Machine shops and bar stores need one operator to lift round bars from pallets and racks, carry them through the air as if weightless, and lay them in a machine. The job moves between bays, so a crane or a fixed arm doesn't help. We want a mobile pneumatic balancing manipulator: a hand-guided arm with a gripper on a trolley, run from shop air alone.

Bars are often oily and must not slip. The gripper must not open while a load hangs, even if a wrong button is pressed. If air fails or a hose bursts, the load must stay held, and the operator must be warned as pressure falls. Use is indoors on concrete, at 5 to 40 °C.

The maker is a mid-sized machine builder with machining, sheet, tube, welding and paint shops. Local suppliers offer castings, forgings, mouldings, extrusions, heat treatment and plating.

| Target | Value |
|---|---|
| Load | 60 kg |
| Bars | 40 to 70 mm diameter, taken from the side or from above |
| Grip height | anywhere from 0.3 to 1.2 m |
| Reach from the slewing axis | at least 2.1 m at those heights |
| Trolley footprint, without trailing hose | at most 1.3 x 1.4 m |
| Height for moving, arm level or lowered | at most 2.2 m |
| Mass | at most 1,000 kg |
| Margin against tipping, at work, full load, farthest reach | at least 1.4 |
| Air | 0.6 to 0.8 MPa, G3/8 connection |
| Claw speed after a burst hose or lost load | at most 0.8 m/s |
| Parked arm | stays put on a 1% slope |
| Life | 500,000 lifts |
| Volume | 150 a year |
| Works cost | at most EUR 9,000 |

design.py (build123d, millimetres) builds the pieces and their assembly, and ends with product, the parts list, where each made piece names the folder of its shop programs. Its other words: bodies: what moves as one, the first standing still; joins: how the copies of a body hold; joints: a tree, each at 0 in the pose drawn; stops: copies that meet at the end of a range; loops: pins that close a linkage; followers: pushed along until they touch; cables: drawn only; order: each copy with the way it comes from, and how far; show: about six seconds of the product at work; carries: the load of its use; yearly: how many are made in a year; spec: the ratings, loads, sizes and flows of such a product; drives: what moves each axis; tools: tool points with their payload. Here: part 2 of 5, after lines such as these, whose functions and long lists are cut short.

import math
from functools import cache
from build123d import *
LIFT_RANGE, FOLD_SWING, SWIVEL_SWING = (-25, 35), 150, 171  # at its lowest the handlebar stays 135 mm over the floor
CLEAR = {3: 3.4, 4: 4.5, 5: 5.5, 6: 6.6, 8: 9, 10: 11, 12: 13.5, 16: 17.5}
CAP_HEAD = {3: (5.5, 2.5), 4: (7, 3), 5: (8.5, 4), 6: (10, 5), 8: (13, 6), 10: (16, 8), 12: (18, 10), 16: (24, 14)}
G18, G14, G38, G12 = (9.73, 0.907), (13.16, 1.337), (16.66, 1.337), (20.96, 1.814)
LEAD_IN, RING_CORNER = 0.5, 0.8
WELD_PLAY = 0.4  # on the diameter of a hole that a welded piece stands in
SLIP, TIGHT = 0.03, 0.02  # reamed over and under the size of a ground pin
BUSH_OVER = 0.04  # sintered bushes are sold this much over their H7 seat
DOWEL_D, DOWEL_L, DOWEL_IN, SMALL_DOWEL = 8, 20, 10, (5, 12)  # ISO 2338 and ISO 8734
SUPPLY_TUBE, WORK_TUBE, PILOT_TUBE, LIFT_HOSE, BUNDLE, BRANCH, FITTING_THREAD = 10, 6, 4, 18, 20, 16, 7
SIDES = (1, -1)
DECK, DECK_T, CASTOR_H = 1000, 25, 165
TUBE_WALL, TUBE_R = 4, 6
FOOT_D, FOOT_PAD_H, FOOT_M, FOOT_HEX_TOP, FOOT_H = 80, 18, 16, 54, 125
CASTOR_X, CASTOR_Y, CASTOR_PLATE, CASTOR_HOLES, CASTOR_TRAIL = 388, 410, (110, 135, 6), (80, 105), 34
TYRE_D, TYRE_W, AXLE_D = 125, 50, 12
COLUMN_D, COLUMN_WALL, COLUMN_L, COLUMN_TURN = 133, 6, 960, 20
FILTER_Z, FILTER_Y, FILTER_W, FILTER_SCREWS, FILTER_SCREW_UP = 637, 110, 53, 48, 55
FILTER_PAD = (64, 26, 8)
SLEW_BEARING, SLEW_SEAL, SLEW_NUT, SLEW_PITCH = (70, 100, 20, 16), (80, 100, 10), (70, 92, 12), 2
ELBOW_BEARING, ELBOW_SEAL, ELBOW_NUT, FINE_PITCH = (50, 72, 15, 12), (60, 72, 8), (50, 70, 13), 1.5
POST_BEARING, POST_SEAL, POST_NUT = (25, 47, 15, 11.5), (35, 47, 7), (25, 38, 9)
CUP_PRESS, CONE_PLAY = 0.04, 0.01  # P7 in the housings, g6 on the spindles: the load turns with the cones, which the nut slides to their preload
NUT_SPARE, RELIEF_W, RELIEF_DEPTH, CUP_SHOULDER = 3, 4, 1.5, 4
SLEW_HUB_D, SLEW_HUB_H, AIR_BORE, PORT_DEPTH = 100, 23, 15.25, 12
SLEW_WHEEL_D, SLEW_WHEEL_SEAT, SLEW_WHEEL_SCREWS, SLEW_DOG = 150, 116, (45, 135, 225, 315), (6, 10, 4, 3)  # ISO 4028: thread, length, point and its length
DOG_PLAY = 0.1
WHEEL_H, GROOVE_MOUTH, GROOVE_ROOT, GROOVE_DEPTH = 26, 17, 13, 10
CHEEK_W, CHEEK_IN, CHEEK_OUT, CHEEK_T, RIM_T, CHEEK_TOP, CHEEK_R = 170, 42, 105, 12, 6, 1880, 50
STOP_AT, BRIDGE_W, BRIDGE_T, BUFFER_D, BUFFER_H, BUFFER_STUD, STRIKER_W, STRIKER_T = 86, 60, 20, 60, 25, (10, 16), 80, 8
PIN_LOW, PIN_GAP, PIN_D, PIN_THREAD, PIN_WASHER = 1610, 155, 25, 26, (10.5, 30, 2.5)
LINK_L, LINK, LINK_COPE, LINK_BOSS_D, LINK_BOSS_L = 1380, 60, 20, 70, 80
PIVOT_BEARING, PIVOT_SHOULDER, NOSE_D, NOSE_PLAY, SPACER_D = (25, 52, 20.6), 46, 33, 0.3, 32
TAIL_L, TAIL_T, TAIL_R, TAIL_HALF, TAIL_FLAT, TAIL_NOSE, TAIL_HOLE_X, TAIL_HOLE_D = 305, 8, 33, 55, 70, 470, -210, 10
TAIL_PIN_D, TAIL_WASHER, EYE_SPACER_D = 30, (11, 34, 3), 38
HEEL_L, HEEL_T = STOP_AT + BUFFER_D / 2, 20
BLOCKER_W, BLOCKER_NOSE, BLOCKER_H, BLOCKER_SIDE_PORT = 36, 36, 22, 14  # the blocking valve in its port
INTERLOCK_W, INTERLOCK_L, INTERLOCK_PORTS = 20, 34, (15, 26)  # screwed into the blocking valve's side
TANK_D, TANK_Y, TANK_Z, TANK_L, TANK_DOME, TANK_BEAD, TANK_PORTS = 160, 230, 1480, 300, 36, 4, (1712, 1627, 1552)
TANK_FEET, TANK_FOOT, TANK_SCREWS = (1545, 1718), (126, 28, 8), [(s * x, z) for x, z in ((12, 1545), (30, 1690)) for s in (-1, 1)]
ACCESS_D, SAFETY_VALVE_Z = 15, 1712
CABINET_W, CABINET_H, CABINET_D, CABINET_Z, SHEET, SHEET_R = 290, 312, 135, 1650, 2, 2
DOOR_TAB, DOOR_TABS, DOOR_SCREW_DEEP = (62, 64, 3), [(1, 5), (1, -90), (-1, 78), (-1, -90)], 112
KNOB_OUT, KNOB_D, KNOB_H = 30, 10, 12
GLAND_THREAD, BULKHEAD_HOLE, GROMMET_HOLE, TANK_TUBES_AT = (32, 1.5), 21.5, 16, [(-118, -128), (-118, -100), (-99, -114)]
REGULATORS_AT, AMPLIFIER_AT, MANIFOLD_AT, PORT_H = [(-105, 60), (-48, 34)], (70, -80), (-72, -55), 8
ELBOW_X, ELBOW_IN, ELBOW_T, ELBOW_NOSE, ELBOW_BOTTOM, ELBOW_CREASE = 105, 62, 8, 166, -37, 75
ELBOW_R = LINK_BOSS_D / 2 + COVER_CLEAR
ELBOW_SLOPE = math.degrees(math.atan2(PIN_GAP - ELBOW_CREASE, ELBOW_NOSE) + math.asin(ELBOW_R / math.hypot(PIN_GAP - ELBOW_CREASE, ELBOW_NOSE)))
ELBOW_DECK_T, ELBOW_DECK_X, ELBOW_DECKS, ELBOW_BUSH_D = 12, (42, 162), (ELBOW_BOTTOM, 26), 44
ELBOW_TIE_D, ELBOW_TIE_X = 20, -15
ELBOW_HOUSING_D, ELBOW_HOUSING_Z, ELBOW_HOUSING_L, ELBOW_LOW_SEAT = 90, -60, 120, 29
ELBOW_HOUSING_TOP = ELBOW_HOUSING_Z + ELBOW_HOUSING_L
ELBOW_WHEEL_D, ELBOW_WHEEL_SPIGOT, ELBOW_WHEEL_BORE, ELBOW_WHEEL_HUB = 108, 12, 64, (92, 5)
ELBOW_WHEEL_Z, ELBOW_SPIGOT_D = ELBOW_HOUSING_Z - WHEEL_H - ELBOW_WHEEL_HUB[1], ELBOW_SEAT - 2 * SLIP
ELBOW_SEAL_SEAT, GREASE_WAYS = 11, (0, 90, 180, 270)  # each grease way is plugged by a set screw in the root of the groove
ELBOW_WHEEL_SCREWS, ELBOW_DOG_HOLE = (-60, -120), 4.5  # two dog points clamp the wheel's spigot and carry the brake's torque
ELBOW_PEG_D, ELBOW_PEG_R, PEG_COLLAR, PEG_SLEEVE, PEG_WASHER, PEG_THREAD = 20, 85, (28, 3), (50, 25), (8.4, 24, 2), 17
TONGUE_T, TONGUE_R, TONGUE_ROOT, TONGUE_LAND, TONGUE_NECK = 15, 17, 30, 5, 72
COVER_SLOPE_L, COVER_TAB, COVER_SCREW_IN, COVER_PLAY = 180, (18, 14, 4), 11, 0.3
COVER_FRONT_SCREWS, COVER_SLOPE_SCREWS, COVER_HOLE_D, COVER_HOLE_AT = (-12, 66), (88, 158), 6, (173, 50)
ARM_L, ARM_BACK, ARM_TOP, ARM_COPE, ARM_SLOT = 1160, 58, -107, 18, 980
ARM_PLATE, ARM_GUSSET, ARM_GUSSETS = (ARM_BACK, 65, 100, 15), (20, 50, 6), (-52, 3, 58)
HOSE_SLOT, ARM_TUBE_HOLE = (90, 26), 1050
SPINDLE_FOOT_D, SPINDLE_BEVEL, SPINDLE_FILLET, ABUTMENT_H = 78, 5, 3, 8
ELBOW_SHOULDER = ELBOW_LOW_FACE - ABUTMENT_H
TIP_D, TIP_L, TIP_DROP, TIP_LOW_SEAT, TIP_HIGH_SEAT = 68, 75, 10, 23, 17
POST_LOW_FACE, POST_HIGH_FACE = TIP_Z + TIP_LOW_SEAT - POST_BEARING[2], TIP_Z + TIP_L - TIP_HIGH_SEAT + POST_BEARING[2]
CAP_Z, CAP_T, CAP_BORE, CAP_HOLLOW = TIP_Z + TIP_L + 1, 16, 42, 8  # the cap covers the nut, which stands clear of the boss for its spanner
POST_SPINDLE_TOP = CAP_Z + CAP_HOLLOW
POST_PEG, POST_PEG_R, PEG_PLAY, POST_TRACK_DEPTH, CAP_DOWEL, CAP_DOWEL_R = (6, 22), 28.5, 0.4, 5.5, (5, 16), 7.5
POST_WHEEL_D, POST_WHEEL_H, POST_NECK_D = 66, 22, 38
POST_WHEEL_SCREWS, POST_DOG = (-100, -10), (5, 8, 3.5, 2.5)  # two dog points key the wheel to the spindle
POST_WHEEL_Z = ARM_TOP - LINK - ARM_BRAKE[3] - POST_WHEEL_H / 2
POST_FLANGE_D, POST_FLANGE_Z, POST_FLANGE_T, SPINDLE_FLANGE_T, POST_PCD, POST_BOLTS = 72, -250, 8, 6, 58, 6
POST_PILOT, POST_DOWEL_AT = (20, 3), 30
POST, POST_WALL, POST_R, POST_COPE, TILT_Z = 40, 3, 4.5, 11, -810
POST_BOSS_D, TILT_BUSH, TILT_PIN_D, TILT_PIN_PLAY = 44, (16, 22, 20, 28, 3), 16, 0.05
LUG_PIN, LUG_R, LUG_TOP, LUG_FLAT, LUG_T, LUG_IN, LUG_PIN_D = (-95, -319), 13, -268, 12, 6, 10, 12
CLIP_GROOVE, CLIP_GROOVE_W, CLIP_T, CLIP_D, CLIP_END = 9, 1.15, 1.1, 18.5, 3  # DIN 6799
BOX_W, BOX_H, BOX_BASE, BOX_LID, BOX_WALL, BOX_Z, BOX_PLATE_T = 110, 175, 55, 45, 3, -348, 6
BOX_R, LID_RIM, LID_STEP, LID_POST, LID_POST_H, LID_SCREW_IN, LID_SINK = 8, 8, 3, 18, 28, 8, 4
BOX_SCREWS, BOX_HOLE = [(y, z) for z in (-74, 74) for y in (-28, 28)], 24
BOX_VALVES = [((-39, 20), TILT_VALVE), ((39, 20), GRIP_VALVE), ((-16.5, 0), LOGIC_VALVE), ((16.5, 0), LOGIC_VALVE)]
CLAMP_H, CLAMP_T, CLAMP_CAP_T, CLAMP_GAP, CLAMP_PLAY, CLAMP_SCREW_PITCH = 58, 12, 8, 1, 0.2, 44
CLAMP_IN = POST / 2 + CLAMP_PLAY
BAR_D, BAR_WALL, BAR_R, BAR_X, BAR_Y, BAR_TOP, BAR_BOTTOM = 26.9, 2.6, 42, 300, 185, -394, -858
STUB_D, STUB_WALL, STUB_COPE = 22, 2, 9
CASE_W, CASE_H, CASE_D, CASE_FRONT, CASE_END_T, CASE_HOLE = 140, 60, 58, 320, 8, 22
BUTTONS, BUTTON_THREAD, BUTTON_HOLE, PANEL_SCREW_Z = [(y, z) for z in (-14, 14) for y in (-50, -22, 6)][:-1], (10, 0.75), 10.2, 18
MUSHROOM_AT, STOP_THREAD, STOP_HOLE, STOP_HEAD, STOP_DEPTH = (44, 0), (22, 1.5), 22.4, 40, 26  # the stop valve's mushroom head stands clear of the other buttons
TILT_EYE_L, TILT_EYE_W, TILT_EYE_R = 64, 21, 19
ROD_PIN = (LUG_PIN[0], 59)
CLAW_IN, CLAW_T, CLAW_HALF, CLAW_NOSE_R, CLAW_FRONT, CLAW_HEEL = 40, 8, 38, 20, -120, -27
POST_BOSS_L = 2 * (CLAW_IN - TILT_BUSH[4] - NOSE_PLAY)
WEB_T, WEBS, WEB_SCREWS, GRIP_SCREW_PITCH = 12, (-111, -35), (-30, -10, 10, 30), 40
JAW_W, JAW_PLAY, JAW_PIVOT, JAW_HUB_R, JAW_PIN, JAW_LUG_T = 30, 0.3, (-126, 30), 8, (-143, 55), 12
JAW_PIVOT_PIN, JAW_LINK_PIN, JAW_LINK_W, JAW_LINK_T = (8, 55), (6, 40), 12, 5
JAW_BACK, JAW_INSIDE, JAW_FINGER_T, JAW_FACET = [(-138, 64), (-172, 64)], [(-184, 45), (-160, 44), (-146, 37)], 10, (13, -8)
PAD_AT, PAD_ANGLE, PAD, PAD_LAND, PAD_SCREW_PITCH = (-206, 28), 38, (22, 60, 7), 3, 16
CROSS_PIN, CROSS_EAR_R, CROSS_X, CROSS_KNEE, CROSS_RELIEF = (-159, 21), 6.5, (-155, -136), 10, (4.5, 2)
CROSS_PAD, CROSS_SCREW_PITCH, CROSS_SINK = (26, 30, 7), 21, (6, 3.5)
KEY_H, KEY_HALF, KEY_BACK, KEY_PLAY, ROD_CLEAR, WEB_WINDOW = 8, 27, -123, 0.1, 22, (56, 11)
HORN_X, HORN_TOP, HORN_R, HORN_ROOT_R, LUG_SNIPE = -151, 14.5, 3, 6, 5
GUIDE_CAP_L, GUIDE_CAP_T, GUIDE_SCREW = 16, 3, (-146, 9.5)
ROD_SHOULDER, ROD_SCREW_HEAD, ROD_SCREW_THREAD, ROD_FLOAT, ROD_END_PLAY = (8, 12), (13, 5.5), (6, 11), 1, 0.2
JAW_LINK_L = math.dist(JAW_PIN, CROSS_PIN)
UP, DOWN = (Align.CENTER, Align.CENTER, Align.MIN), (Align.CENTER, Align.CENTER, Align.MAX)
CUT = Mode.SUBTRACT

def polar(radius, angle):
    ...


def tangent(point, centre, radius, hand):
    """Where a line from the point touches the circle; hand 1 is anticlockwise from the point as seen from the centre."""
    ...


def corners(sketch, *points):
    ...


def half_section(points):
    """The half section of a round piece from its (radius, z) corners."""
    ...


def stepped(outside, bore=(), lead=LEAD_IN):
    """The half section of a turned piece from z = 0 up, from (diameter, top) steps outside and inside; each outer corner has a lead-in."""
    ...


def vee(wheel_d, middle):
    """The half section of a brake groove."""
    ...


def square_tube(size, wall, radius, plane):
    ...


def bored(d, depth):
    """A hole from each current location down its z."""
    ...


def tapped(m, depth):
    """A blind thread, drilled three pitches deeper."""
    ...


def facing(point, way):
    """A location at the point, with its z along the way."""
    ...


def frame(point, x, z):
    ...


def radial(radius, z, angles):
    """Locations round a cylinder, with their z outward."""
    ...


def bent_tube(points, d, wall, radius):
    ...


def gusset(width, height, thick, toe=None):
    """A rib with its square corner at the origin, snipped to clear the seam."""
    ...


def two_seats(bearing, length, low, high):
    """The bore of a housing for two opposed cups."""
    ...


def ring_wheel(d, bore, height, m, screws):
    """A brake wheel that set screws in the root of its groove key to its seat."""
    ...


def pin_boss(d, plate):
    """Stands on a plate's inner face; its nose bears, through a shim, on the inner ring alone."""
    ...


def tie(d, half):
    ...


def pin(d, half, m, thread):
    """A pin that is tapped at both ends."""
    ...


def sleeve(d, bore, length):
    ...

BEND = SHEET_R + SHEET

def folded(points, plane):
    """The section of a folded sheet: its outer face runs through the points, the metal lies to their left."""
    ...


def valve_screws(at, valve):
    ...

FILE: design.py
def make_tail_plate():
    back, front = tangent((-TAIL_FLAT, TAIL_HALF), (-TAIL_L, 0), TAIL_R, 1), tangent((TAIL_FLAT, TAIL_HALF), (TAIL_NOSE, 0), LINK / 2, -1)
    with BuildPart() as plate:
        with BuildSketch():
            with BuildLine():
                for s in SIDES:
                    Polyline(*[(x, s * y) for x, y in (back, (-TAIL_FLAT, TAIL_HALF), (TAIL_FLAT, TAIL_HALF), front)])
                ThreePointArc(back, (-TAIL_L - TAIL_R, 0), (back[0], -back[1]))
                ThreePointArc(front, (TAIL_NOSE + LINK / 2, 0), (front[0], -front[1]))
            make_face()
        extrude(amount=TAIL_T, dir=(0, 0, 1))
        Hole((LINK_BOSS_D + WELD_PLAY) / 2)
        with Locations((-TAIL_L, 0)):
            Hole((TAIL_PIN_D + SLIP) / 2)
        with Locations((TAIL_HOLE_X, 0), (TAIL_NOSE, 0)):
            Hole(TAIL_HOLE_D / 2)
    return plate.part


def make_link_heel():
    with BuildPart() as heel:  # carries the striker that meets the rear buffer at the top of the lift
        with BuildSketch() as side:
            with Locations((-LINK_COPE - 4, 0)):
                Rectangle(HEEL_L - LINK_COPE - 4, LINK, align=(Align.MAX, Align.CENTER))
            fillet(side.vertices().group_by(Axis.X)[0], 3)
            Circle(LINK_BOSS_D / 2, mode=CUT)
        extrude(amount=HEEL_T / 2, both=True)
    return heel.part


def make_striker():
    with BuildPart() as striker:
        with BuildSketch():
            RectangleRounded(BUFFER_D, STRIKER_W, 3)
        extrude(amount=STRIKER_T)
    return striker.part


# Elbow

def down_slope(along, inward=0):
    """A point of the elbow's side, measured from the crease up the slope and in from it."""
    (x, z), (dx, dz) = polar(along, 180 - ELBOW_SLOPE), polar(inward, 270 - ELBOW_SLOPE)
    return ELBOW_NOSE + x + dx, ELBOW_CREASE + z + dz


COVER_SCREWS = [*[(ELBOW_NOSE - COVER_SCREW_IN, z) for z in COVER_FRONT_SCREWS], *[down_slope(along, COVER_SCREW_IN) for along in COVER_SLOPE_SCREWS]]


def make_elbow_plate():
    crown = tangent((ELBOW_NOSE, ELBOW_CREASE), (0, PIN_GAP), ELBOW_R, 1)
    with BuildPart() as plate:
        with BuildSketch() as side:
            with BuildLine():
                Polyline((-ELBOW_R, PIN_GAP), (-ELBOW_R, ELBOW_BOTTOM), (ELBOW_NOSE, ELBOW_BOTTOM), (ELBOW_NOSE, ELBOW_CREASE), crown)
                ThreePointArc(crown, (0, PIN_GAP + ELBOW_R), (-ELBOW_R, PIN_GAP))
            make_face()
            fillet(corners(side, (-ELBOW_R, ELBOW_BOTTOM)), ELBOW_R)
            fillet(corners(side, (ELBOW_NOSE, ELBOW_CREASE)), BEND)
        extrude(amount=ELBOW_T, dir=(0, 0, 1))
        with Locations((0, 0), (0, PIN_GAP)):
            Hole((PIN_D + SLIP) / 2)
        with Locations(*COVER_SCREWS):
            Hole(CLEAR[4] / 2)
    return plate.part


def make_elbow_deck():
    with BuildPart() as deck:
        with Locations((ELBOW_DECK_X[0] - ELBOW_X, 0)):
            Box(ELBOW_DECK_X[1] - ELBOW_DECK_X[0], 2 * ELBOW_IN, ELBOW_DECK_T, align=(Align.MIN, Align.CENTER, Align.MIN))
        Hole((ELBOW_HOUSING_D + WELD_PLAY) / 2)
    return deck.part


def make_elbow_boss():
    return pin_boss(ELBOW_BUSH_D, ELBOW_IN)


def make_elbow_tie():
    return tie(ELBOW_TIE_D, ELBOW_IN)


def make_elbow_housing():
    with BuildPart() as housing:
        revolve(stepped([(ELBOW_HOUSING_D, ELBOW_HOUSING_L)], two_seats(ELBOW_BEARING, ELBOW_HOUSING_L, ELBOW_LOW_SEAT, ELBOW_BEARING[2])), Axis.Z)
        with Locations(*radial(ELBOW_HOUSING_D / 2, ELBOW_WHEEL_SPIGOT / 2, ELBOW_WHEEL_SCREWS)):
            bored(SLEW_DOG[0], ELBOW_HOUSING_D / 4)
    return housing.part


def stop_track(radius, peg, swing, z):
    """The groove in which a peg runs from stop to stop, about +x."""
    with BuildSketch(Plane.XY.offset(z)) as track:
        with BuildLine(mode=Mode.PRIVATE) as line:
            end = swing - math.degrees(PEG_PLAY / 2 / radius)
            CenterArc((0, 0), radius, -end, 2 * end)
        SlotArc(line.wire(), peg + PEG_PLAY)
    return track.sketch


def make_elbow_wheel():
    face = ELBOW_HOUSING_Z - ELBOW_WHEEL_Z
    top = face + ELBOW_WHEEL_SPIGOT
    with BuildPart() as wheel:
        revolve(stepped([ELBOW_WHEEL_HUB, (ELBOW_WHEEL_D, face), (ELBOW_SPIGOT_D, top)], [(ELBOW_SEAL[1], ELBOW_SEAL_SEAT), (ELBOW_WHEEL_BORE, top)]), Axis.Z)
        revolve(vee(ELBOW_WHEEL_D, face - WHEEL_H / 2), Axis.Z, mode=CUT)
        with Locations(*radial(ELBOW_WHEEL_D / 2, face - WHEEL_H / 2, GREASE_WAYS)):
            bored(6, ELBOW_WHEEL_D / 4)
        with Locations(*radial(ELBOW_SPIGOT_D / 2, face + ELBOW_WHEEL_SPIGOT / 2, ELBOW_WHEEL_SCREWS)):
            bored(ELBOW_DOG_HOLE, ELBOW_SPIGOT_D / 4)
    return wheel.part


def make_stop_tongue():
    root = -math.sqrt((ELBOW_HOUSING_D / 2) ** 2 - TONGUE_ROOT ** 2)
    with BuildPart() as tongue:
        with BuildSketch():
            with BuildLine():
                for s in SIDES:
                    Polyline((root, s * TONGUE_ROOT), (root - TONGUE_LAND, s * (TONGUE_ROOT + TONGUE_LAND)), (-TONGUE_NECK, s * TONGUE_R), (-ELBOW_PEG_R, s * TONGUE_R))
                ThreePointArc((-ELBOW_PEG_R, TONGUE_R), (-ELBOW_PEG_R - TONGUE_R, 0), (-ELBOW_PEG_R, -TONGUE_R))
                ThreePointArc((root, TONGUE_ROOT), (-ELBOW_HOUSING_D / 2, 0), (root, -TONGUE_ROOT))
            make_face()
        extrude(amount=TONGUE_T, dir=(0, 0, 1))
        with Locations((-ELBOW_PEG_R, 0)):
            Hole((ELBOW_PEG_D + SLIP) / 2)
    return tongue.part


ELBOW_PEG_L = PEG_SLEEVE[1] + PEG_COLLAR[1] + TONGUE_T


def make_elbow_peg():
    with BuildPart() as peg:
        revolve(stepped([(ELBOW_PEG_D, PEG_SLEEVE[1]), (PEG_COLLAR[0], ELBOW_PEG_L - TONGUE_T), (ELBOW_PEG_D, ELBOW_PEG_L)]), Axis.Z)
        with Locations(Rot(180, 0, 0)):
            tapped(8, PEG_THREAD)
    return peg.part


COVER_HALF, COVER_ANGLE = ELBOW_IN + ELBOW_T, 90 - ELBOW_SLOPE
COVER_RISE = SHEET * math.tan(math.radians(COVER_ANGLE / 2))
COVER_OUT = [(1, 0, 0)] * 2 + [(polar(1, COVER_ANGLE)[0], 0, polar(1, COVER_ANGLE)[1])] * 2


def make_elbow_cover():
    """Lies on the edges of the two plates; drawn in the elbow's own coordinates."""
    face = [(ELBOW_NOSE + SHEET, ELBOW_BOTTOM), (ELBOW_NOSE + SHEET, ELBOW_CREASE + COVER_RISE), down_slope(COVER_SLOPE_L, -SHEET)]
    with BuildPart() as cover:
        extrude(folded(face, Plane.XZ), COVER_HALF, both=True)
        x, z = down_slope(COVER_HOLE_AT[0], -SHEET)
        with Locations(*[facing((x, s * COVER_HOLE_AT[1], z), COVER_OUT[-1]) for s in SIDES]):
            bored(COVER_HOLE_D, SHEET)
    return cover.part


def make_cover_tab():
    with BuildPart() as tab:
        with Locations((COVER_SCREW_IN, 0)):
            Box(*COVER_TAB, align=(Align.MAX, Align.CENTER, Align.CENTER))
        fillet(tab.edges().filter_by(Axis.Z).group_by(Axis.X)[0], 4)
        Hole(4 / 2)
    return tab.part


# Swing arm

def make_swing_arm():
    with BuildPart() as tube:
        extrude(square_tube(LINK, TUBE_WALL, TUBE_R, Plane.YZ.offset(-ARM_BACK)), ARM_BACK + ARM_L - ARM_COPE)
        with Locations((ARM_L, 0)):
            Cylinder(TIP_D / 2, 2 * LINK, mode=CUT)
        with BuildSketch(Plane.XY.offset(LINK / 2)), Locations((ARM_SLOT, 0)):
            SlotOverall(*HOSE_SLOT)
        extrude(amount=-TUBE_WALL, mode=CUT)
        with Locations(facing((ARM_TUBE_HOLE, LINK / 2, 0), (0, 1, 0))):
            bored(GROMMET_HOLE, TUBE_WALL)
    return tube.part


def make_arm_plate():
    back, front, width, thick = ARM_PLATE
    with BuildPart() as plate:
        with Locations((-back, 0)):
            Box(back + front, width, thick, align=(Align.MIN, Align.CENTER, Align.MIN))
        fillet(plate.edges().filter_by(Axis.Z), 3)
        Hole((SPINDLE_FOOT_D + WELD_PLAY) / 2)
    return plate.part


def make_arm_gusset():
    return gusset(*ARM_GUSSET)


def make_elbow_spindle():
    d, z, foot = ELBOW_BEARING[0], ARM_TOP, ARM_PLATE[3]
    thread, seat = ELBOW_HOUSING_TOP - z, d - CONE_PLAY
    shank = [(ELBOW_SEAL[0], ELBOW_SHOULDER - z), (seat, thread - RELIEF_W), (d - 2 * RELIEF_DEPTH, thread), (seat, thread + ELBOW_NUT[2] + NUT_SPARE)]
    with BuildPart() as spindle:
        revolve(stepped([(SPINDLE_FOOT_D, foot)], lead=SPINDLE_BEVEL), Axis.Z)
        revolve(stepped(shank), Axis.Z)
        for step in (foot, ELBOW_SHOULDER - z):
            fillet(spindle.edges().filter_by_position(Axis.Z, step - 0.1, step + 0.1).filter_by(GeomType.CIRCLE).sort_by(SortBy.RADIUS)[0], SPINDLE_FILLET)
    return spindle.part


def abutment_ring(bore, outside):
    """Bridges the fillet of a spindle's shoulder, which lies on z = 0, to the cone."""
    with BuildPart() as ring:
        revolve(stepped([(outside, ABUTMENT_H)], [(bore + 0.1, ABUTMENT_H)], 0.3), Axis.Z)
        Cone(bore / 2 + SPINDLE_FILLET, bore / 2, SPINDLE_FILLET, align=UP, mode=CUT)
    return ring.part


def make_abutment_ring():
    return abutment_ring(ELBOW_BEARING[0], ELBOW_SEAL[0])


def make_slew_abutment_ring():
    return abutment_ring(SLEW_BEARING[0], SLEW_SEAL[0])


def make_tip_boss():
    with BuildPart() as boss:
        revolve(stepped([(TIP_D, TIP_L)], two_seats(POST_BEARING, TIP_L, TIP_LOW_SEAT, TIP_HIGH_SEAT)), Axis.Z)
        extrude(stop_track(POST_PEG_R, POST_PEG[0], SWIVEL_SWING, TIP_L), POST_TRACK_DEPTH, dir=(0, 0, -1), mode=CUT)
    return boss.part


# Post

POST_SPINDLE_Z = POST_FLANGE_Z - POST_PILOT[1]


def make_post_spindle():
    d, z = POST_BEARING[0], POST_SPINDLE_Z
    thread, top, seat = POST_HIGH_FACE - z, POST_SPINDLE_TOP - z, d - CONE_PLAY
    outside = [(POST_PILOT[0] - SLIP, POST_PILOT[1]), (POST_FLANGE_D, POST_PILOT[1] + SPINDLE_FLANGE_T), (POST_NECK_D, POST_WHEEL_Z - z), (POST_SEAL[0], POST_LOW_FACE - z),
               (seat, thread - RELIEF_W), (d - 2 * RELIEF_DEPTH, thread), (seat, top)]
    with BuildPart() as spindle:
        revolve(stepped(outside), Axis.Z)
        with PolarLocations(POST_PCD / 2, POST_BOLTS):
            Hole(CLEAR[6] / 2)
        with Locations(polar(POST_PCD / 2, POST_DOWEL_AT)):
            Hole((SMALL_DOWEL[0] + SLIP) / 2)
        with Locations((0, 0, top)):
            tapped(5, 12)
            with PolarLocations(CAP_DOWEL_R, 4):
                bored(CAP_DOWEL[0] - TIGHT, CAP_DOWEL[1] - CAP_T + CAP_HOLLOW + 2)
        with Locations(*radial(POST_SEAL[0] / 2, POST_WHEEL_Z + POST_WHEEL_H / 2 - z, POST_WHEEL_SCREWS)):
            bored(POST_DOG[2] + DOG_PLAY, POST_DOG[3])
    return spindle.part


def make_post_wheel():
    return ring_wheel(POST_WHEEL_D, POST_SEAL[0] + SLIP, POST_WHEEL_H, POST_DOG[0], POST_WHEEL_SCREWS)


def make_swivel_cap():
    with BuildPart() as cap:
        revolve(stepped([(TIP_D, CAP_T)], lead=1), Axis.Z)
        with Locations(Rot(180, 0, 0)):
            bored(CAP_BORE, CAP_HOLLOW)
        Hole(CLEAR[5] / 2)
        with PolarLocations(CAP_DOWEL_R, 4):
            Hole((CAP_DOWEL[0] + SLIP) / 2)
        with Locations((POST_PEG_R, 0)):
            Hole((POST_PEG[0] - TIGHT) / 2)
    return cap.part


def make_post_flange():
    with BuildPart() as flange:
        Cylinder(POST_FLANGE_D / 2, POST_FLANGE_T, align=UP)
        Hole(POST_PILOT[0] / 2)
        with PolarLocations(POST_PCD / 2, POST_BOLTS):
            Hole(6 / 2)
        with Locations(polar(POST_PCD / 2, POST_DOWEL_AT)):
            Hole((SMALL_DOWEL[0] - TIGHT) / 2)
    return flange.part


POST_L = POST_FLANGE_Z - POST_FLANGE_T - TILT_Z


def make_post():
    with BuildPart() as tube:
        extrude(square_tube(POST, POST_WALL, POST_R, Plane.XY.offset(POST_COPE)), POST_L - POST_COPE)
        Cylinder(POST_BOSS_D / 2, 2 * POST, rotation=(90, 0, 0), mode=CUT)
    return tube.part


def make_post_boss():
    return sleeve(POST_BOSS_D, TILT_BUSH[1], POST_BOSS_L)


def make_cylinder_lug():
    root, shoulder = -POST / 2, (-POST / 2 - LUG_FLAT, LUG_TOP)
    under, over = (LUG_PIN[0], LUG_PIN[1] - LUG_R), tangent(shoulder, LUG_PIN, LUG_R, 1)
    with BuildPart() as lug:
        with BuildSketch():
            with BuildLine():
                Polyline(under, (root, under[1]), (root, LUG_TOP), shoulder, over)
                ThreePointArc(over, (LUG_PIN[0] - LUG_R, LUG_PIN[1]), under)
            make_face()
        extrude(amount=LUG_T, dir=(0, 0, 1))
        with Locations(LUG_PIN):
            Hole(LUG_PIN_D / 2)
    return lug.part


CLIP_AT = LUG_IN + LUG_T + 0.2


def make_lug_pin():
    d, half = LUG_PIN_D - TILT_PIN_PLAY, CLIP_AT + CLIP_T + CLIP_END
    with BuildPart() as shaft:
        Cylinder(d / 2, 2 * half)
        chamfer(shaft.edges().filter_by(GeomType.CIRCLE), LEAD_IN)
        for s in SIDES:
            revolve(half_section([(CLIP_GROOVE / 2, s * CLIP_AT), (d, s * CLIP_AT), (d, s * (CLIP_AT + CLIP_GROOVE_W)), (CLIP_GROOVE / 2, s * (CLIP_AT + CLIP_GROOVE_W))]), Axis.Z, mode=CUT)
    return shaft.part


# Handlebar

def make_box_plate():
    with BuildPart() as plate:
        Box(BOX_W, BOX_H, BOX_PLATE_T, align=UP)
        fillet(plate.edges().filter_by(Axis.Z), BOX_R)
        with Locations(*BOX_SCREWS, *[hole for valve in BOX_VALVES for hole in valve_screws(*valve)]):
            Hole(4 / 2)
    return plate.part


def make_clamp_bar():
    with BuildPart() as bar:
        with Locations((CLAMP_GAP - POST / 2, 0)):
            Box(POST - CLAMP_GAP, CLAMP_H, CLAMP_T, align=(Align.MIN, Align.CENTER, Align.MIN))
        with Locations(*[facing((CLAMP_GAP - POST / 2, s * CLAMP_SCREW_PITCH / 2, CLAMP_T / 2), (-1, 0, 0)) for s in SIDES]):
            tapped(6, 14)
    return bar.part


def make_clamp_cap():
    with BuildPart() as cap:
        Box(2 * (CLAMP_IN + CLAMP_T), CLAMP_H, CLAMP_CAP_T, align=UP)
        fillet(cap.edges().filter_by(Axis.Z), 3)
        with GridLocations(2 * CLAMP_IN + CLAMP_T, CLAMP_SCREW_PITCH, 2, 2):
            Hole(CLEAR[6] / 2)
    return cap.part


def bar_path(side):
    return [(0, side * (CLAMP_IN + CLAMP_T), BAR_TOP), (0, side * BAR_Y, BAR_TOP), (BAR_X, side * BAR_Y, BAR_TOP), (BAR_X, side * BAR_Y, BAR_BOTTOM), (BAR_X, side * CASE_W / 2, BAR_BOTTOM)]


def make_right_handlebar():
    return bent_tube(bar_path(1), BAR_D, BAR_WALL, BAR_R)


def make_left_handlebar():
    with BuildPart() as bar:
        mirror(make_right_handlebar(), Plane.XZ)
    return bar.part


STUB_L = BAR_Y - CASE_W / 2


def make_cross_bar():
    with BuildPart() as stub:
        with BuildSketch(Plane.YZ.offset(STUB_COPE)):
            Circle(STUB_D / 2)
            Circle(STUB_D / 2 - STUB_WALL, mode=CUT)
        extrude(amount=STUB_L - STUB_COPE)
        Cylinder(BAR_D / 2, 2 * STUB_D, mode=CUT)
    return stub.part


def make_button_case():
    with BuildPart() as case:
        extrude(folded([(-CASE_H / 2, CASE_D), (-CASE_H / 2, 0), (CASE_H / 2, 0), (CASE_H / 2, CASE_D)], Plane.YZ), CASE_W / 2, both=True)
        Hole(CASE_HOLE / 2)
    return case.part


def make_case_end():
    with BuildPart() as end:
        with BuildSketch() as side:
            Rectangle(CASE_D - SHEET, CASE_H - 2 * SHEET, align=(Align.MAX, Align.CENTER))
            chamfer(side.vertices().group_by(Axis.X)[0], SHEET_R)
        extrude(amount=CASE_END_T)
        with Locations((BAR_X - CASE_FRONT, 0)):
            Hole(CASE_END_T / 2)  # vents the handlebar
        with Locations(*[facing((0, s * PANEL_SCREW_Z, CASE_END_T / 2), (1, 0, 0)) for s in SIDES]):
            tapped(4, 8)
    return end.part


PANEL_SCREWS = [(s * (CASE_W - CASE_END_T) / 2, t * PANEL_SCREW_Z) for s in SIDES for t in SIDES]


def make_button_panel():
    with BuildPart() as panel:
        Box(CASE_W, CASE_H, SHEET, align=UP)
        fillet(panel.edges().filter_by(Axis.Z), SHEET)
        with Locations(MUSHROOM_AT):
            Hole(STOP_HOLE / 2)
        with Locations(*BUTTONS):
            Hole(BUTTON_HOLE / 2)
        with Locations(*PANEL_SCREWS):
            Hole(CLEAR[4] / 2)
    return panel.part


# Claw: its flat pieces are drawn with the claw's z as y

def make_claw_plate():
    brow, heel = (CLAW_FRONT, CLAW_HALF), (CLAW_HEEL, -CLAW_HALF)
    across = polar(CLAW_NOSE_R, math.degrees(math.atan2(ROD_PIN[1], ROD_PIN[0])) - 90)
    over, rise, under = (ROD_PIN[0] + across[0], ROD_PIN[1] + across[1]), tangent(brow, ROD_PIN, CLAW_NOSE_R, -1), tangent(heel, (0, 0), CLAW_NOSE_R, 1)
    with BuildPart() as plate:
        with BuildSketch():
            with BuildLine():
                Polyline(rise, brow, (CLAW_FRONT, -CLAW_HALF), heel, under)
                ThreePointArc(under, (CLAW_NOSE_R, 0), across)
                Line(across, over)
                ThreePointArc(over, (ROD_PIN[0], ROD_PIN[1] + CLAW_NOSE_R), rise)
            make_face()
        extrude(amount=CLAW_T, dir=(0, 0, 1))
        with Locations((0, 0), ROD_PIN):
            Hole(TILT_PIN_D / 2)
        with Locations(*[(x, z) for x in WEBS for z in WEB_SCREWS]):
            Hole(CLEAR[6] / 2)
    return plate.part


def claw_web(holes, d, window=None):
    with BuildPart() as web:
        with BuildSketch():
            Rectangle(2 * CLAW_IN, 2 * CLAW_HALF)
            with Locations(*holes):
                Circle(d / 2, mode=CUT)
            if window:
                Rectangle(*window, mode=CUT)
        extrude(amount=WEB_T / 2, both=True)
        with Locations(*[facing((s * CLAW_IN, z, 0), (s, 0, 0)) for s in SIDES for z in WEB_SCREWS]):
            tapped(6, 11)
    return web.part


GRIP_SCREWS = [(s * GRIP_SCREW_PITCH / 2, t * GRIP_SCREW_PITCH / 2) for s in SIDES for t in SIDES]
WEB_FACE = WEBS[0] - WEB_T / 2


def make_front_web():
    return claw_web([(0, 0)], ROD_CLEAR, WEB_WINDOW)


def make_rear_web():
    return claw_web(GRIP_SCREWS, CLEAR[6])


def lug_outline(guide):
    """A jaw's lug with its horn, whose lower edge lies that far from the rod's axis."""
    front, slant = JAW_PIVOT[0] - JAW_HUB_R, (KEY_H + KEY_PLAY) / 2 + LUG_SNIPE - guide
    with BuildSketch() as side:
        Polygon((WEB_FACE, guide + slant), (WEB_FACE, CLAW_HALF), (front, CLAW_HALF), (front, HORN_TOP), (HORN_X, HORN_TOP), (HORN_X, guide), (WEB_FACE - slant, guide), align=None)
        for corner, radius in (((front, CLAW_HALF), JAW_HUB_R), ((front, HORN_TOP), HORN_ROOT_R), ((HORN_X, HORN_TOP), HORN_R)):
            fillet(corners(side, corner), radius)
    return side.sketch


def make_jaw_lug():
    with BuildPart() as lug:
        extrude(lug_outline((KEY_H + KEY_PLAY) / 2), JAW_LUG_T / 2, both=True)
        with Locations(JAW_PIVOT):
            Hole((JAW_PIVOT_PIN[0] - TIGHT) / 2)
        with Locations(GUIDE_SCREW):
            Hole(4 / 2)
    return lug.part


GUIDE_SCREWS = [(GUIDE_SCREW[0], s * GUIDE_SCREW[1]) for s in SIDES]


def make_guide_cap():
    with BuildPart() as cap:
        with BuildSketch(), Locations((HORN_X + GUIDE_CAP_L / 2, 0)):
            RectangleRounded(GUIDE_CAP_L, 2 * HORN_TOP, HORN_R)
        extrude(amount=GUIDE_CAP_T)
        with Locations(*GUIDE_SCREWS):
            Hole(CLEAR[4] / 2)
    return cap.part


PAD_SEAT = Vector(*PAD_AT) + Vector(*polar(PAD[2], 90 + PAD_ANGLE))
PAD_PLACE = Plane(PAD_SEAT, x_dir=polar(1, PAD_ANGLE), z_dir=polar(1, PAD_ANGLE - 90)).location


PAD_SCREWS, CROSS_SCREWS = [(0, s * PAD_SCREW_PITCH / 2) for s in SIDES], [(0, s * CROSS_SCREW_PITCH / 2) for s in SIDES]


def make_jaw():
    toe, instep = (PAD_SEAT + Vector(*polar(reach, PAD_ANGLE)) for reach in (-PAD[0] / 2, PAD[0] / 2 + PAD_LAND))
    facet = [PAD_SEAT + Vector(*polar(JAW_FINGER_T, 90 + PAD_ANGLE)) + Vector(*polar(reach, PAD_ANGLE)) for reach in JAW_FACET]
    over, under = tangent(JAW_BACK[0], JAW_PIVOT, JAW_HUB_R, -1), tangent(JAW_INSIDE[-1], JAW_PIVOT, JAW_HUB_R, 1)
    with BuildPart() as jaw:
        with BuildSketch() as side:
            with BuildLine():
                Polyline(over, *JAW_BACK, *facet, toe, instep, *JAW_INSIDE, under)
                ThreePointArc(under, (JAW_PIVOT[0] + JAW_HUB_R, JAW_PIVOT[1]), over)
            make_face()
            fillet(corners(side, tuple(instep)[:2], *JAW_INSIDE, JAW_BACK[0]), 12)
        extrude(amount=JAW_W / 2, both=True)
        for at, (d, _) in ((JAW_PIVOT, JAW_PIVOT_PIN), (JAW_PIN, JAW_LINK_PIN)):
            with Locations(at):
                Hole((d + SLIP) / 2)
        with Locations(PAD_PLACE), Locations(*PAD_SCREWS):
            bored(CLEAR[4], JAW_FINGER_T)
    return jaw.part


def make_jaw_pad():
    with BuildPart() as pad:
        Box(*PAD, align=UP)
        with Locations(*PAD_SCREWS):
            Hole(4 / 2)
    return pad.part

def make_centre_pad():
    with BuildPart() as pad:
        Box(*CROSS_PAD, align=UP)
        with Locations(*[(*at, CROSS_PAD[2]) for at in CROSS_SCREWS]):
            CounterBoreHole(CLEAR[3] / 2, CROSS_SINK[0] / 2, CROSS_SINK[1])
    return pad.part


ROD_SINK = ROD_SCREW_HEAD[0] + ROD_FLOAT, CROSS_X[1] - CROSS_X[0] - ROD_SHOULDER[1] + ROD_END_PLAY


def crosshead_outline():
    """The two ears, and the tail that carries the keys back beside the rod."""
    (front, back), (relief, relief_in), shelf = CROSS_X, CROSS_RELIEF, CROSS_PIN[1] - CROSS_EAR_R
    hollow = front + relief_in - relief
    seat = shelf - relief - math.sqrt(relief ** 2 - (front - hollow) ** 2)
    with BuildSketch() as side:
        with BuildLine():
            for s in SIDES:
                knee, ear = (back, s * CROSS_KNEE), (CROSS_PIN[0], s * CROSS_PIN[1])
                touch = tangent(knee, ear, CROSS_EAR_R, s)
                Polyline((KEY_BACK, 0), (KEY_BACK, s * KEY_H / 2), (back, s * KEY_H / 2), knee, touch)
                ThreePointArc(touch, (ear[0] - CROSS_EAR_R, ear[1]), (ear[0], s * shelf))
                Line((ear[0], s * shelf), (hollow, s * shelf))
                ThreePointArc((hollow, s * shelf), (front + relief_in, s * (shelf - relief)), (front, s * seat))  # clears the corner of the centre pad
                Line((front, s * seat), (front, 0))
        make_face()
        fillet(corners(side, *[(back, s * KEY_H / 2) for s in SIDES]), relief)
    return side.sketch


def make_crosshead():
    front, back = CROSS_X
    with BuildPart() as head:
        extrude(crosshead_outline(), JAW_W / 2, both=True)
        with Locations((front, 0)):
            Box(KEY_BACK - front, KEY_H, 2 * KEY_HALF, align=(Align.MIN, Align.CENTER, Align.CENTER))
        with Locations(*[(CROSS_PIN[0], s * CROSS_PIN[1]) for s in SIDES]):
            Hole((JAW_LINK_PIN[0] + SLIP) / 2)
        with Locations(facing((KEY_BACK, 0, 0), (1, 0, 0))):
            bored(ROD_CLEAR, KEY_BACK - back)
        with Locations(facing((front, 0, 0), (-1, 0, 0))):
            CounterBoreHole((ROD_SHOULDER[0] + ROD_FLOAT) / 2, ROD_SINK[0] / 2, ROD_SINK[1])
        with Locations(*[facing((front, 0, y), (-1, 0, 0)) for _, y in CROSS_SCREWS]):
            tapped(3, 6)
    return head.part


def make_jaw_link():
    with BuildPart() as link:
        with BuildSketch():
            SlotCenterToCenter(JAW_LINK_L, JAW_LINK_W)
        extrude(amount=JAW_LINK_T)
        with GridLocations(JAW_LINK_L, 0, 2, 1):
            Hole((JAW_LINK_PIN[0] - TIGHT) / 2)
    return link.part


def make_tilt_pin():
    return pin(TILT_PIN_D - TILT_PIN_PLAY, CLAW_IN + CLAW_T, 8, 20)


def make_tilt_spacer():
    return sleeve(TILT_BUSH[1], TILT_PIN_D + 0.2, CLAW_IN - TILT_EYE_W / 2 - 2 * NOSE_PLAY)


# Standard parts

def hexagon(across_flats, low, high, mode=Mode.ADD):
    with BuildSketch(Plane.XY.offset(low), mode=Mode.PRIVATE) as section:
        RegularPolygon(across_flats / 2, 6, major_radius=False)
    extrude(section.sketch, high - low, mode=mode)


def barrel(d, low, high, mode=Mode.ADD):
    with Locations((0, 0, low)):
        Cylinder(d / 2, high - low, align=UP, mode=mode)


@cache
def cap_screw(m, length):
    head, key = CAP_HEAD[m]
    with BuildPart() as screw:
        revolve(half_section([(0, -length), (m / 2 - 0.5, -length), (m / 2, 0.5 - length), (m / 2, 0), (head / 2, 0), (head / 2, 0.9 * m), (head / 2 - 0.1 * m, m), (0, m)]), Axis.Z)
        hexagon(key, 0.45 * m, m, CUT)
    return screw.part


@cache
def button_screw(length):
    with BuildPart() as screw:  # ISO 7380 M4
        revolve(half_section([(0, -length), (2, -length), (2, 0), (3.8, 0), (3.8, 0.4), (3.1, 1.4), (1.6, 2.2), (0, 2.2)]), Axis.Z)
        hexagon(2.5, 0.9, 2.2, CUT)
    return screw.part


def set_screw(m, length):
    with BuildPart() as screw:
        revolve(half_section([(0, -length), (m / 2 - 0.6, -length), (m / 2, 0.6 - length), (m / 2, 0), (0, 0)]), Axis.Z)
        hexagon(m / 2, -2, 0, CUT)
    return screw.part


def dog_screw(m, length, point, point_l):
    with BuildPart() as screw:  # ISO 4028
        barrel(m, point_l - length, 0)
        barrel(point, -length, 0)
        hexagon(m / 2, -2, 0, CUT)
    return screw.part


def shoulder_screw():
    (d, length), (m, thread) = ROD_SHOULDER, ROD_SCREW_THREAD
    with BuildPart() as screw:
        barrel(ROD_SCREW_HEAD[0], 0, ROD_SCREW_HEAD[1])
        barrel(d, -length, 0)
        barrel(m, -length - thread, -length)
        hexagon(4, 2, ROD_SCREW_HEAD[1], CUT)
    return screw.part


def nut(m, across_flats, height):
    with BuildPart() as part:
        hexagon(across_flats, 0, height)
        Hole(m / 2)
    return part.part


@cache
def ring(bore, outside, height):
    with BuildPart() as part:
        barrel(outside, 0, height)
        Hole(bore / 2)
    return part.part


@cache
def dowel(d, length):
    with BuildPart() as part:
        revolve(stepped([(d, length)], lead=d / 10), Axis.Z)
    return part.part


def e_clip():
    with BuildPart() as clip:
        barrel(CLIP_D, 0, CLIP_T)
        Hole(CLIP_GROOVE / 2)
        Box(CLIP_D, 0.85 * CLIP_GROOVE, CLIP_T, align=(Align.MIN, Align.CENTER, Align.MIN), mode=CUT)
    return clip.part


def flanged_bush(bore, outside, length, flange, flange_t):
    seat, end = (outside + BUSH_OVER) / 2, flange_t - length
    with BuildPart() as bush:  # ISO 2795
        revolve(half_section([(bore / 2, end), (seat, end), (seat, 0), (flange / 2, 0), (flange / 2, flange_t - 2 * LEAD_IN), (flange / 2 - 2 * LEAD_IN, flange_t), (bore / 2, flange_t)]), Axis.Z)
    return bush.part


def taper_bearing(bore, outside, width, cup):
    """Cone with its rollers, and cup; the cone's back face lies on z = 0."""
    r, h = bore / 2, (outside - bore) / 2
    wide, narrow = (r + 0.87 * h, width - cup), (r + 0.58 * h, width)
    with BuildPart() as inner:
        revolve(half_section([(r, RING_CORNER), (r + RING_CORNER, 0), (r + 0.45 * h, 0), (r + 0.45 * h, 2), (wide[0] - 0.04, wide[1]), (narrow[0] - 0.04, width), (r, width)]), Axis.Z)
    with BuildPart() as outer:
        revolve(half_section([wide, (r + h, wide[1]), (r + h, width - RING_CORNER), (r + h - RING_CORNER, width), narrow]), Axis.Z)
    return inner.part, outer.part


def ball_bearing(bore, outside, width):
    """Inner ring, and outer ring with the balls that run in the inner ring's track."""
    land, track = NOSE_D / 2 + 0.5, NOSE_D / 2 - 1.5
    def race(play):
        return [(land + play, 0), (land + play, width / 4 + play), (track + play, width / 4 + play), (track + play, 3 * width / 4 - play), (land + play, 3 * width / 4 - play), (land + play, width)]
    with BuildPart() as inner:
        revolve(half_section([(bore / 2, 0), *race(0), (bore / 2, width)]), Axis.Z)
    with BuildPart() as outer:
        revolve(half_section([(outside / 2, RING_CORNER), (outside / 2 - RING_CORNER, 0), *race(0.02), (outside / 2 - RING_CORNER, width), (outside / 2, width - RING_CORNER)]), Axis.Z)
    return inner.part, outer.part


def lip_seal(bore, outside, width):
    r, big = bore / 2, outside / 2
    with BuildPart() as seal:
        revolve(half_section([(r + 1, 0), (big - LEAD_IN, 0), (big, LEAD_IN), (big, width - LEAD_IN), (big - LEAD_IN, width), (big - 1.5, width), (big - 1.5, 1.5), (r + 2.5, 1.5), (r + 2.5, width - 1), (r + 0.8, width - 1), (r, width - 2.5), (r, width - 3)]), Axis.Z)
    return seal.part


def locknut(bore, outside, width):
    with BuildPart() as part:
        revolve(half_section([(bore / 2, 0), (outside / 2 - 3, 0), (outside / 2, 3), (outside / 2, width), (bore / 2, width)]), Axis.Z)
        with PolarLocations(outside / 2, 4):
            Box(5, 6, width, align=UP, mode=CUT)
    return part.part


def buffer():
    with BuildPart() as part:
        barrel(BUFFER_D, 0, BUFFER_H)
        fillet(part.edges().group_by(Axis.Z)[-1], 3)
        barrel(BUFFER_STUD[0], -BUFFER_STUD[1], 0)
    return part.part


def door_knob():
    with BuildPart() as knob:
        revolve(stepped([(KNOB_D - 3, KNOB_H / 2), (KNOB_D, KNOB_H)], lead=1), Axis.Z)
        barrel(4, -SHEET - DOOR_TAB[2], 0)
    return knob.part


def hose_clip():
    with BuildPart() as clip:
        Cylinder(BUNDLE / 2 + 2, 10)
        with Locations((BUNDLE / 2 + 4, 0)):
            Box(8, 12, 10)
        Hole(BUNDLE / 2)
    return clip.part


def grommet(wall, bore=SUPPLY_TUBE + 0.2, hole=GROMMET_HOLE):
    r = hole / 2
    with BuildPart() as part:
        revolve(half_section([(bore / 2, 1.5), (r + 2, 1.5), (r + 2, 0), (r, 0), (r, -wall), (r + 0.7, -wall), (r - 0.5, -wall - 2), (bore / 2, -wall - 2)]), Axis.Z)
    return part.part


def slot_grommet():
    length, width = HOSE_SLOT
    with BuildPart() as part:
        for grow, low, high, mode in ((3, 0, 1.5, Mode.ADD), (0, -TUBE_WALL, 0, Mode.ADD), (1.4, -TUBE_WALL - 1, -TUBE_WALL, Mode.ADD), (-4, -TUBE_WALL - 1, 1.5, CUT)):
            with BuildSketch(Plane.XY.offset(low)):
                SlotOverall(length + grow, width + grow)
            extrude(amount=high - low, mode=mode)
    return part.part


# Feet and castors

def foot_pad():
    with BuildPart() as part:
        revolve(half_section([(0, 0), (FOOT_D / 2, 0), (FOOT_D / 2, 7), (FOOT_D / 2 - 4, 10), (14, FOOT_PAD_H), (0, FOOT_PAD_H)]), Axis.Z)
    return part.part


def foot_stem():
    with BuildPart() as stem:
        barrel(FOOT_M, FOOT_PAD_H, FOOT_H)
        barrel(22, FOOT_PAD_H, FOOT_PAD_H + 6)
        hexagon(24, FOOT_HEX_TOP - 15, FOOT_HEX_TOP)
    return stem.part


def castor_top():
    Box(*CASTOR_PLATE, align=DOWN)
    with GridLocations(*CASTOR_HOLES, 2, 2):
        Hole(CLEAR[10] / 2)


def castor_fork(top, trail):
    """Two legs from under top down to the axle, in a castor whose plate is at z = 0."""
    axle, inside = TYRE_D / 2 - CASTOR_H, TYRE_W / 2 + 2
    with BuildSketch(Plane.YZ, mode=Mode.PRIVATE) as leg:
        Polygon((-32, top), (trail - 14, axle - 12), (trail + 14, axle - 12), (32, top), align=None)
    extrude(leg.sketch, inside + 4.5, both=True)
    with Locations((0, 0, top - 5)):
        Box(2 * inside, 2 * TYRE_D, CASTOR_H, align=DOWN, mode=CUT)
    with Locations(facing((0, trail, axle), (1, 0, 0))):
        Cylinder(AXLE_D / 2, 90)
        with Locations((0, 0, inside + 8.5), (0, 0, -inside - 8.5)):
            Cylinder(9, 8)


def fixed_castor():
    with BuildPart() as frame:
        castor_top()
        castor_fork(-CASTOR_PLATE[2], 0)
    return frame.part


def swivel_plate():
    with BuildPart() as plate:
        castor_top()
        barrel(80, -CASTOR_PLATE[2] - 9, -CASTOR_PLATE[2])
    return plate.part


def swivel_fork():
    with BuildPart() as fork:
        castor_fork(-CASTOR_PLATE[2] - 18, CASTOR_TRAIL)
        barrel(80, -CASTOR_PLATE[2] - 18, -CASTOR_PLATE[2] - 9.05)
    return fork.part


def castor_wheel():
    with BuildPart() as wheel:
        Cylinder(TYRE_D / 2, TYRE_W)
        fillet(wheel.edges().filter_by(GeomType.CIRCLE), 16)
        with Locations(*[facing((0, 0, s * TYRE_W / 2), (0, 0, s)) for s in SIDES]):
            bored(TYRE_D - 40, 10)
        Cylinder(16, TYRE_W + 3.8)
        Hole((AXLE_D + 0.1) / 2)
    return wheel.part


# Air: fittings stand on their seat at z = 0, with the thread below and the tube leaving along +x or +z

def elbow_mouth(tube):
    return 2 * tube + 6, 0, tube + 6


def push_elbow(thread, tube):
    reach, _, rise = elbow_mouth(tube)
    with BuildPart() as elbow:
        barrel(thread[0], -FITTING_THREAD, 0)
        hexagon(thread[0] + 1.5, 0, 4)
        barrel(tube + 6, 4, rise + tube / 2 + 3.5)
        with Locations(facing((reach, 0, rise), (1, 0, 0))):
            Cylinder(tube / 2 + 2.8, reach, align=DOWN)
            bored(tube + 0.1, tube)
            bored(tube - 2, reach)
        barrel(tube - 2.5, -FITTING_THREAD, rise, CUT)
    return elbow.part


def push_straight(length):
    with BuildPart() as fitting:
        barrel(G38[0], -FITTING_THREAD, 0)
        hexagon(19, 0, length / 2)
        barrel(SUPPLY_TUBE + 7, length / 2, length)
        Hole((SUPPLY_TUBE - 2) / 2)
        barrel(SUPPLY_TUBE + 0.1, length - SUPPLY_TUBE, length, CUT)
    return fitting.part


def silencer(thread):
    with BuildPart() as part:
        barrel(thread[0], -FITTING_THREAD, 0)
        hexagon(thread[0] + 2, 0, 4)
        barrel(thread[0], 4, 8)
        barrel(thread[0] / 2, -FITTING_THREAD, 6, CUT)
    return part.part


FLOW_MOUTH = (24, 0, 13)
CHECK_PILOT = Rot(0, 0, 60) * facing((17, 0, FLOW_MOUTH[2]), (1, 0, 0))


def flow_control(thread, pilot=None):
    """The hollow bolt with its needle, and the banjo that turns on it. With a pilot port, the bolt also holds a check valve."""
    with BuildPart() as bolt:
        barrel(thread[0], -5.5, 0)
        hexagon(round(thread[0] + 2), 0, 5)
        barrel(10, 5, 21)
        hexagon(12, 21, 27)
        barrel(4, 27, 36)
        barrel(8, 36, 41)
        barrel(4, -5.5, FLOW_MOUTH[2] + 2, CUT)
        with Locations(facing(FLOW_MOUTH, (1, 0, 0))):
            bored(3.5, FLOW_MOUTH[0])
    with BuildPart() as banjo:
        barrel(18, 5, 21)
        if pilot:
            with Locations(pilot):
                Cylinder(PILOT_TUBE / 2 + 2, PORT_H + 2, align=DOWN)
                bored(PILOT_TUBE + 0.1, PORT_H)
        with Locations(facing(FLOW_MOUTH, (1, 0, 0))):
            Cylinder(6, FLOW_MOUTH[0], align=DOWN)
            bored(WORK_TUBE + 0.1, 8)
            bored(3.5, FLOW_MOUTH[0])
        Hole(10 / 2)
    return bolt.part, banjo.part


HOSE_MOUTH, BULKHEAD_L = (62, 0, 22), 95


def hose_elbow():
    with BuildPart() as elbow:
        barrel(G12[0], -10, 0)
        hexagon(24, 0, 8)
        barrel(24, 8, HOSE_MOUTH[2] + 13)
        with Locations(facing(HOSE_MOUTH, (1, 0, 0))):
            Cylinder(11.5, HOSE_MOUTH[0], align=DOWN)
            with Locations((0, 0, -32)):
                Cylinder(13.5, 14, align=DOWN)
            bored(LIFT_HOSE + 0.1, 20)
            bored(10, HOSE_MOUTH[0])
        barrel(11, -10, HOSE_MOUTH[2], CUT)
    return elbow.part


INTERLOCK_SEAT = frame((BLOCKER_SIDE_PORT, -BLOCKER_W / 2, BLOCKER_H / 2), (1, 0, 0), (0, -1, 0))


def blocking_valve():
    """Screws into the cylinder's port, and takes the hose elbow on top and the interlock at its side; its pilot port faces +x, its bleed button -x."""
    with BuildPart() as body:
        barrel(G12[0], -10, 0)
        with Locations((-BLOCKER_W / 2, 0)):
            Box(BLOCKER_W / 2 + BLOCKER_NOSE, BLOCKER_W, BLOCKER_H, align=(Align.MIN, Align.CENTER, Align.MIN))
        fillet(body.edges().filter_by(Axis.Z).filter_by_position(Axis.Z, 1, BLOCKER_H), 5)
        barrel(11, -10, BLOCKER_H, CUT)
        barrel(G12[0], BLOCKER_H - 11, BLOCKER_H, CUT)
        with Locations(facing((BLOCKER_NOSE, 0, BLOCKER_H / 2), (1, 0, 0))):
            bored(PILOT_TUBE + 0.1, PORT_H)
        with Locations(INTERLOCK_SEAT):
            bored(G18[0], FITTING_THREAD + 1)
        with Locations(facing((-BLOCKER_W / 2, 0, BLOCKER_H / 2), (-1, 0, 0))):
            Cylinder(4, 3, align=UP)
    return body.part


def release_interlock():
    with BuildPart() as body:
        Box(INTERLOCK_W, INTERLOCK_W, INTERLOCK_L, align=UP)
        fillet(body.edges().filter_by(Axis.Z), 4)
        barrel(G18[0], -FITTING_THREAD, 0)
        with Locations(*[facing((INTERLOCK_W / 2, 0, z), (1, 0, 0)) for z in INTERLOCK_PORTS]):
            bored(PILOT_TUBE + 0.1, PORT_H)
    return body.part


def hose_bulkhead():
    with BuildPart() as fitting:
        barrel(G12[0], -18, 0)
        hexagon(27, 0, 10)
        barrel(19, 10, 55)
        hexagon(26, 26, 46)
        barrel(23, 55, BULKHEAD_L)
        Hole((SUPPLY_TUBE + 0.1) / 2)
        barrel(LIFT_HOSE + 0.1, BULKHEAD_L - 20, BULKHEAD_L, CUT)
    return fitting.part


def gland():
    with BuildPart() as part:
        barrel(GLAND_THREAD[0], -10, 0)
        hexagon(36, 0, 5)
        barrel(31, 5, 22)
        chamfer(part.edges().group_by(Axis.Z)[-1], 3)
        Hole((BUNDLE + 0.2) / 2)
    return part.part


def whistle():
    with BuildPart() as part:
        barrel(G14[0], -12, 0)
        hexagon(27, 0, 7)
        barrel(24, 7, 22)
        chamfer(part.edges().group_by(Axis.Z)[-1], 2)
        Hole((PILOT_TUBE + 0.1) / 2)
    return part.part


def drain_cock():
    with BuildPart() as cock:
        barrel(G14[0], -FITTING_THREAD, 0)
        hexagon(16, 0, 20)
        barrel(11, 20, 28)
        with Locations((0, 0, 14)):
            Box(36, 5, 7)
        Hole(2)
    return cock.part


SHUT_OFF_D, SHUT_OFF_L = 30, 70


def shut_off_valve():
    with BuildPart() as body:
        revolve(stepped([(20, 15), (SHUT_OFF_D, SHUT_OFF_L - 20), (22, SHUT_OFF_L)], [(SUPPLY_TUBE + 0.1, 12), (8, SHUT_OFF_L - 10), (G38[0], SHUT_OFF_L)]), Axis.Z)
    return body.part


def coupling_plug():
    with BuildPart() as plug:
        revolve(stepped([(18, 10), (11, 18), (8, 22), (11, 30)]), Axis.Z)
        barrel(G38[0], -FITTING_THREAD, 0)
        Hole(7 / 2)
    return plug.part


def filter_regulator():
    """Body, bonnet with knob and wall bracket, gauge, bowl and drain; the ports lie on x."""
    half, back = FILTER_W / 2, FILTER_Y - COLUMN_D / 2 - FILTER_PAD[2]
    with BuildPart() as body:
        with Locations((0, 0, -35)):
            Box(FILTER_W, FILTER_W, 58, align=UP)
        chamfer(body.edges().filter_by(Axis.Z), 7)
        with Locations(*[facing((s * (half + 3), 0, 0), (s, 0, 0)) for s in SIDES]):
            Cylinder(12, 4, align=DOWN)
            bored(G38[0], PORT_DEPTH)
            bored(8, half + 3)
    with BuildPart() as bonnet:
        barrel(FILTER_W - 3, 23, 32)
        with Locations((0, back, 32)):
            Box(FILTER_PAD[0] - 4, back + 24, 2, align=(Align.CENTER, Align.MAX, Align.MIN))
            Box(FILTER_PAD[0] - 4, 2, FILTER_SCREW_UP - 24, align=(Align.CENTER, Align.MAX, Align.MIN))
        barrel(44, 34, 41)
        barrel(34, 41, 87)
        with Locations((0, 0, 48)), PolarLocations(17.5, 12):
            Box(3, 3, 40, align=UP, mode=CUT)
        with Locations(*[facing((s * FILTER_SCREWS / 2, back, FILTER_SCREW_UP), (0, 1, 0)) for s in SIDES]):
            bored(CLEAR[6], 2)
    with BuildPart() as gauge:
        with Locations(facing((0, -half, -5), (0, -1, 0))):
            Box(44, 38, 7, align=UP)
    with BuildPart() as dial:
        with Locations(facing((0, -half - 7, -8), (0, -1, 0))):
            Cylinder(11, 1.5, align=UP)
    with BuildPart() as bowl:
        revolve(half_section([(0, -118), (14, -118), (21, -108), (21, -52), (24, -50), (24, -35), (19, -35), (19, -107), (13, -116), (0, -116)]), Axis.Z)
    with BuildPart() as drain:
        revolve(half_section([(0, -140), (4, -140), (8, -130), (8, -118), (0, -118)]), Axis.Z)
    return body.part, bonnet.part, gauge.part, dial.part, bowl.part, drain.part


TANK_DRAIN, TANK_RELIEF = facing((0, TANK_Y, TANK_Z - 8), (0, 0, -1)), facing((-TANK_D / 2 - 6, TANK_Y, SAFETY_VALVE_Z), (-1, 0, 0))


def safety_valve():
    with BuildPart() as body:
        barrel(G14[0], -FITTING_THREAD, 0)
        hexagon(17, 0, 8)
        barrel(15, 8, 34)
        barrel(6, 34, 42)
        barrel(7, -FITTING_THREAD, 10, CUT)
    return body.part


def air_tank():
    """With its two feet; drawn at its place on the head."""
    r, top, (span, high, thick) = TANK_D / 2, TANK_Z + TANK_L, TANK_FOOT
    with BuildPart() as tank:
        with Locations(*[(0, CHEEK_OUT, z) for z in TANK_FEET]):
            Box(span, TANK_Y - CHEEK_OUT - 35, high, align=(Align.CENTER, Align.MIN, Align.CENTER))
            with Locations((0, thick, 0)):
                Box(span - 8, TANK_Y, high, align=(Align.CENTER, Align.MIN, Align.CENTER), mode=CUT)
        with Locations((0, CHEEK_OUT, TANK_SCREWS[-1][1] - 10)):
            Box(80, thick, TANK_FEET[1] - TANK_SCREWS[-1][1], align=(Align.CENTER, Align.MIN, Align.MIN))
        with Locations(*[facing((x, CHEEK_OUT + thick, z), (0, 1, 0)) for x, z in TANK_SCREWS]):
            bored(8, thick)
        for wall, mode in ((0, Mode.ADD), (2.5, CUT)):
            with BuildSketch(Plane.XZ.offset(-TANK_Y)):
                with Locations((0, TANK_Z + TANK_L / 2)):
                    Rectangle(r - wall, TANK_L - 2 * TANK_DOME, align=(Align.MIN, Align.CENTER))
                with Locations((0, TANK_Z + TANK_DOME), (0, top - TANK_DOME)):
                    Ellipse(r - wall, TANK_DOME - wall)
                with Locations((0, TANK_Z + TANK_L / 2)):
                    Rectangle(TANK_D, 2 * TANK_L, align=(Align.MAX, Align.CENTER), mode=CUT)
            revolve(axis=Axis((0, TANK_Y, 0), (0, 0, 1)), mode=mode)
            if not wall:
                with Locations((0, TANK_Y, TANK_Z + TANK_DOME + 4), (0, TANK_Y, top - TANK_DOME - 4)):
                    Torus(r - TANK_BEAD / 2, TANK_BEAD)
        for place, thread in [*[(facing((0, TANK_Y + r + 6, z), (0, 1, 0)), G38) for z in TANK_PORTS], (TANK_DRAIN, G14), (TANK_RELIEF, G14)]:
            with Locations(place):
                Cylinder(thread[0] / 2 + 4, 11, align=DOWN)
                bored(thread[0], 16)
    return tank.part


def valve(width, height, depth, pitch, ports, knob=None, gauge=None):
    """A valve body with push-in ports in its face and two fixing holes."""
    with BuildPart() as body:
        Box(width, height, depth, align=UP)
        for x, y, d in ports:
            with Locations((x, y, depth + PORT_H)):
                Cylinder(d / 2 + 2, PORT_H, align=DOWN)
                bored(d + 0.1, PORT_H)
        if knob:
            with Locations(facing((0, height / 2, depth / 2), (0, 1, 0))):
                Cylinder(knob[0] / 2, knob[1], align=UP)
        if gauge:
            with Locations((0, -height / 4, depth)):
                Cylinder(gauge / 2, PORT_H, align=UP)
        with GridLocations(pitch, 0, 2, 1):
            Hole(CLEAR[4] / 2)
    return body.part
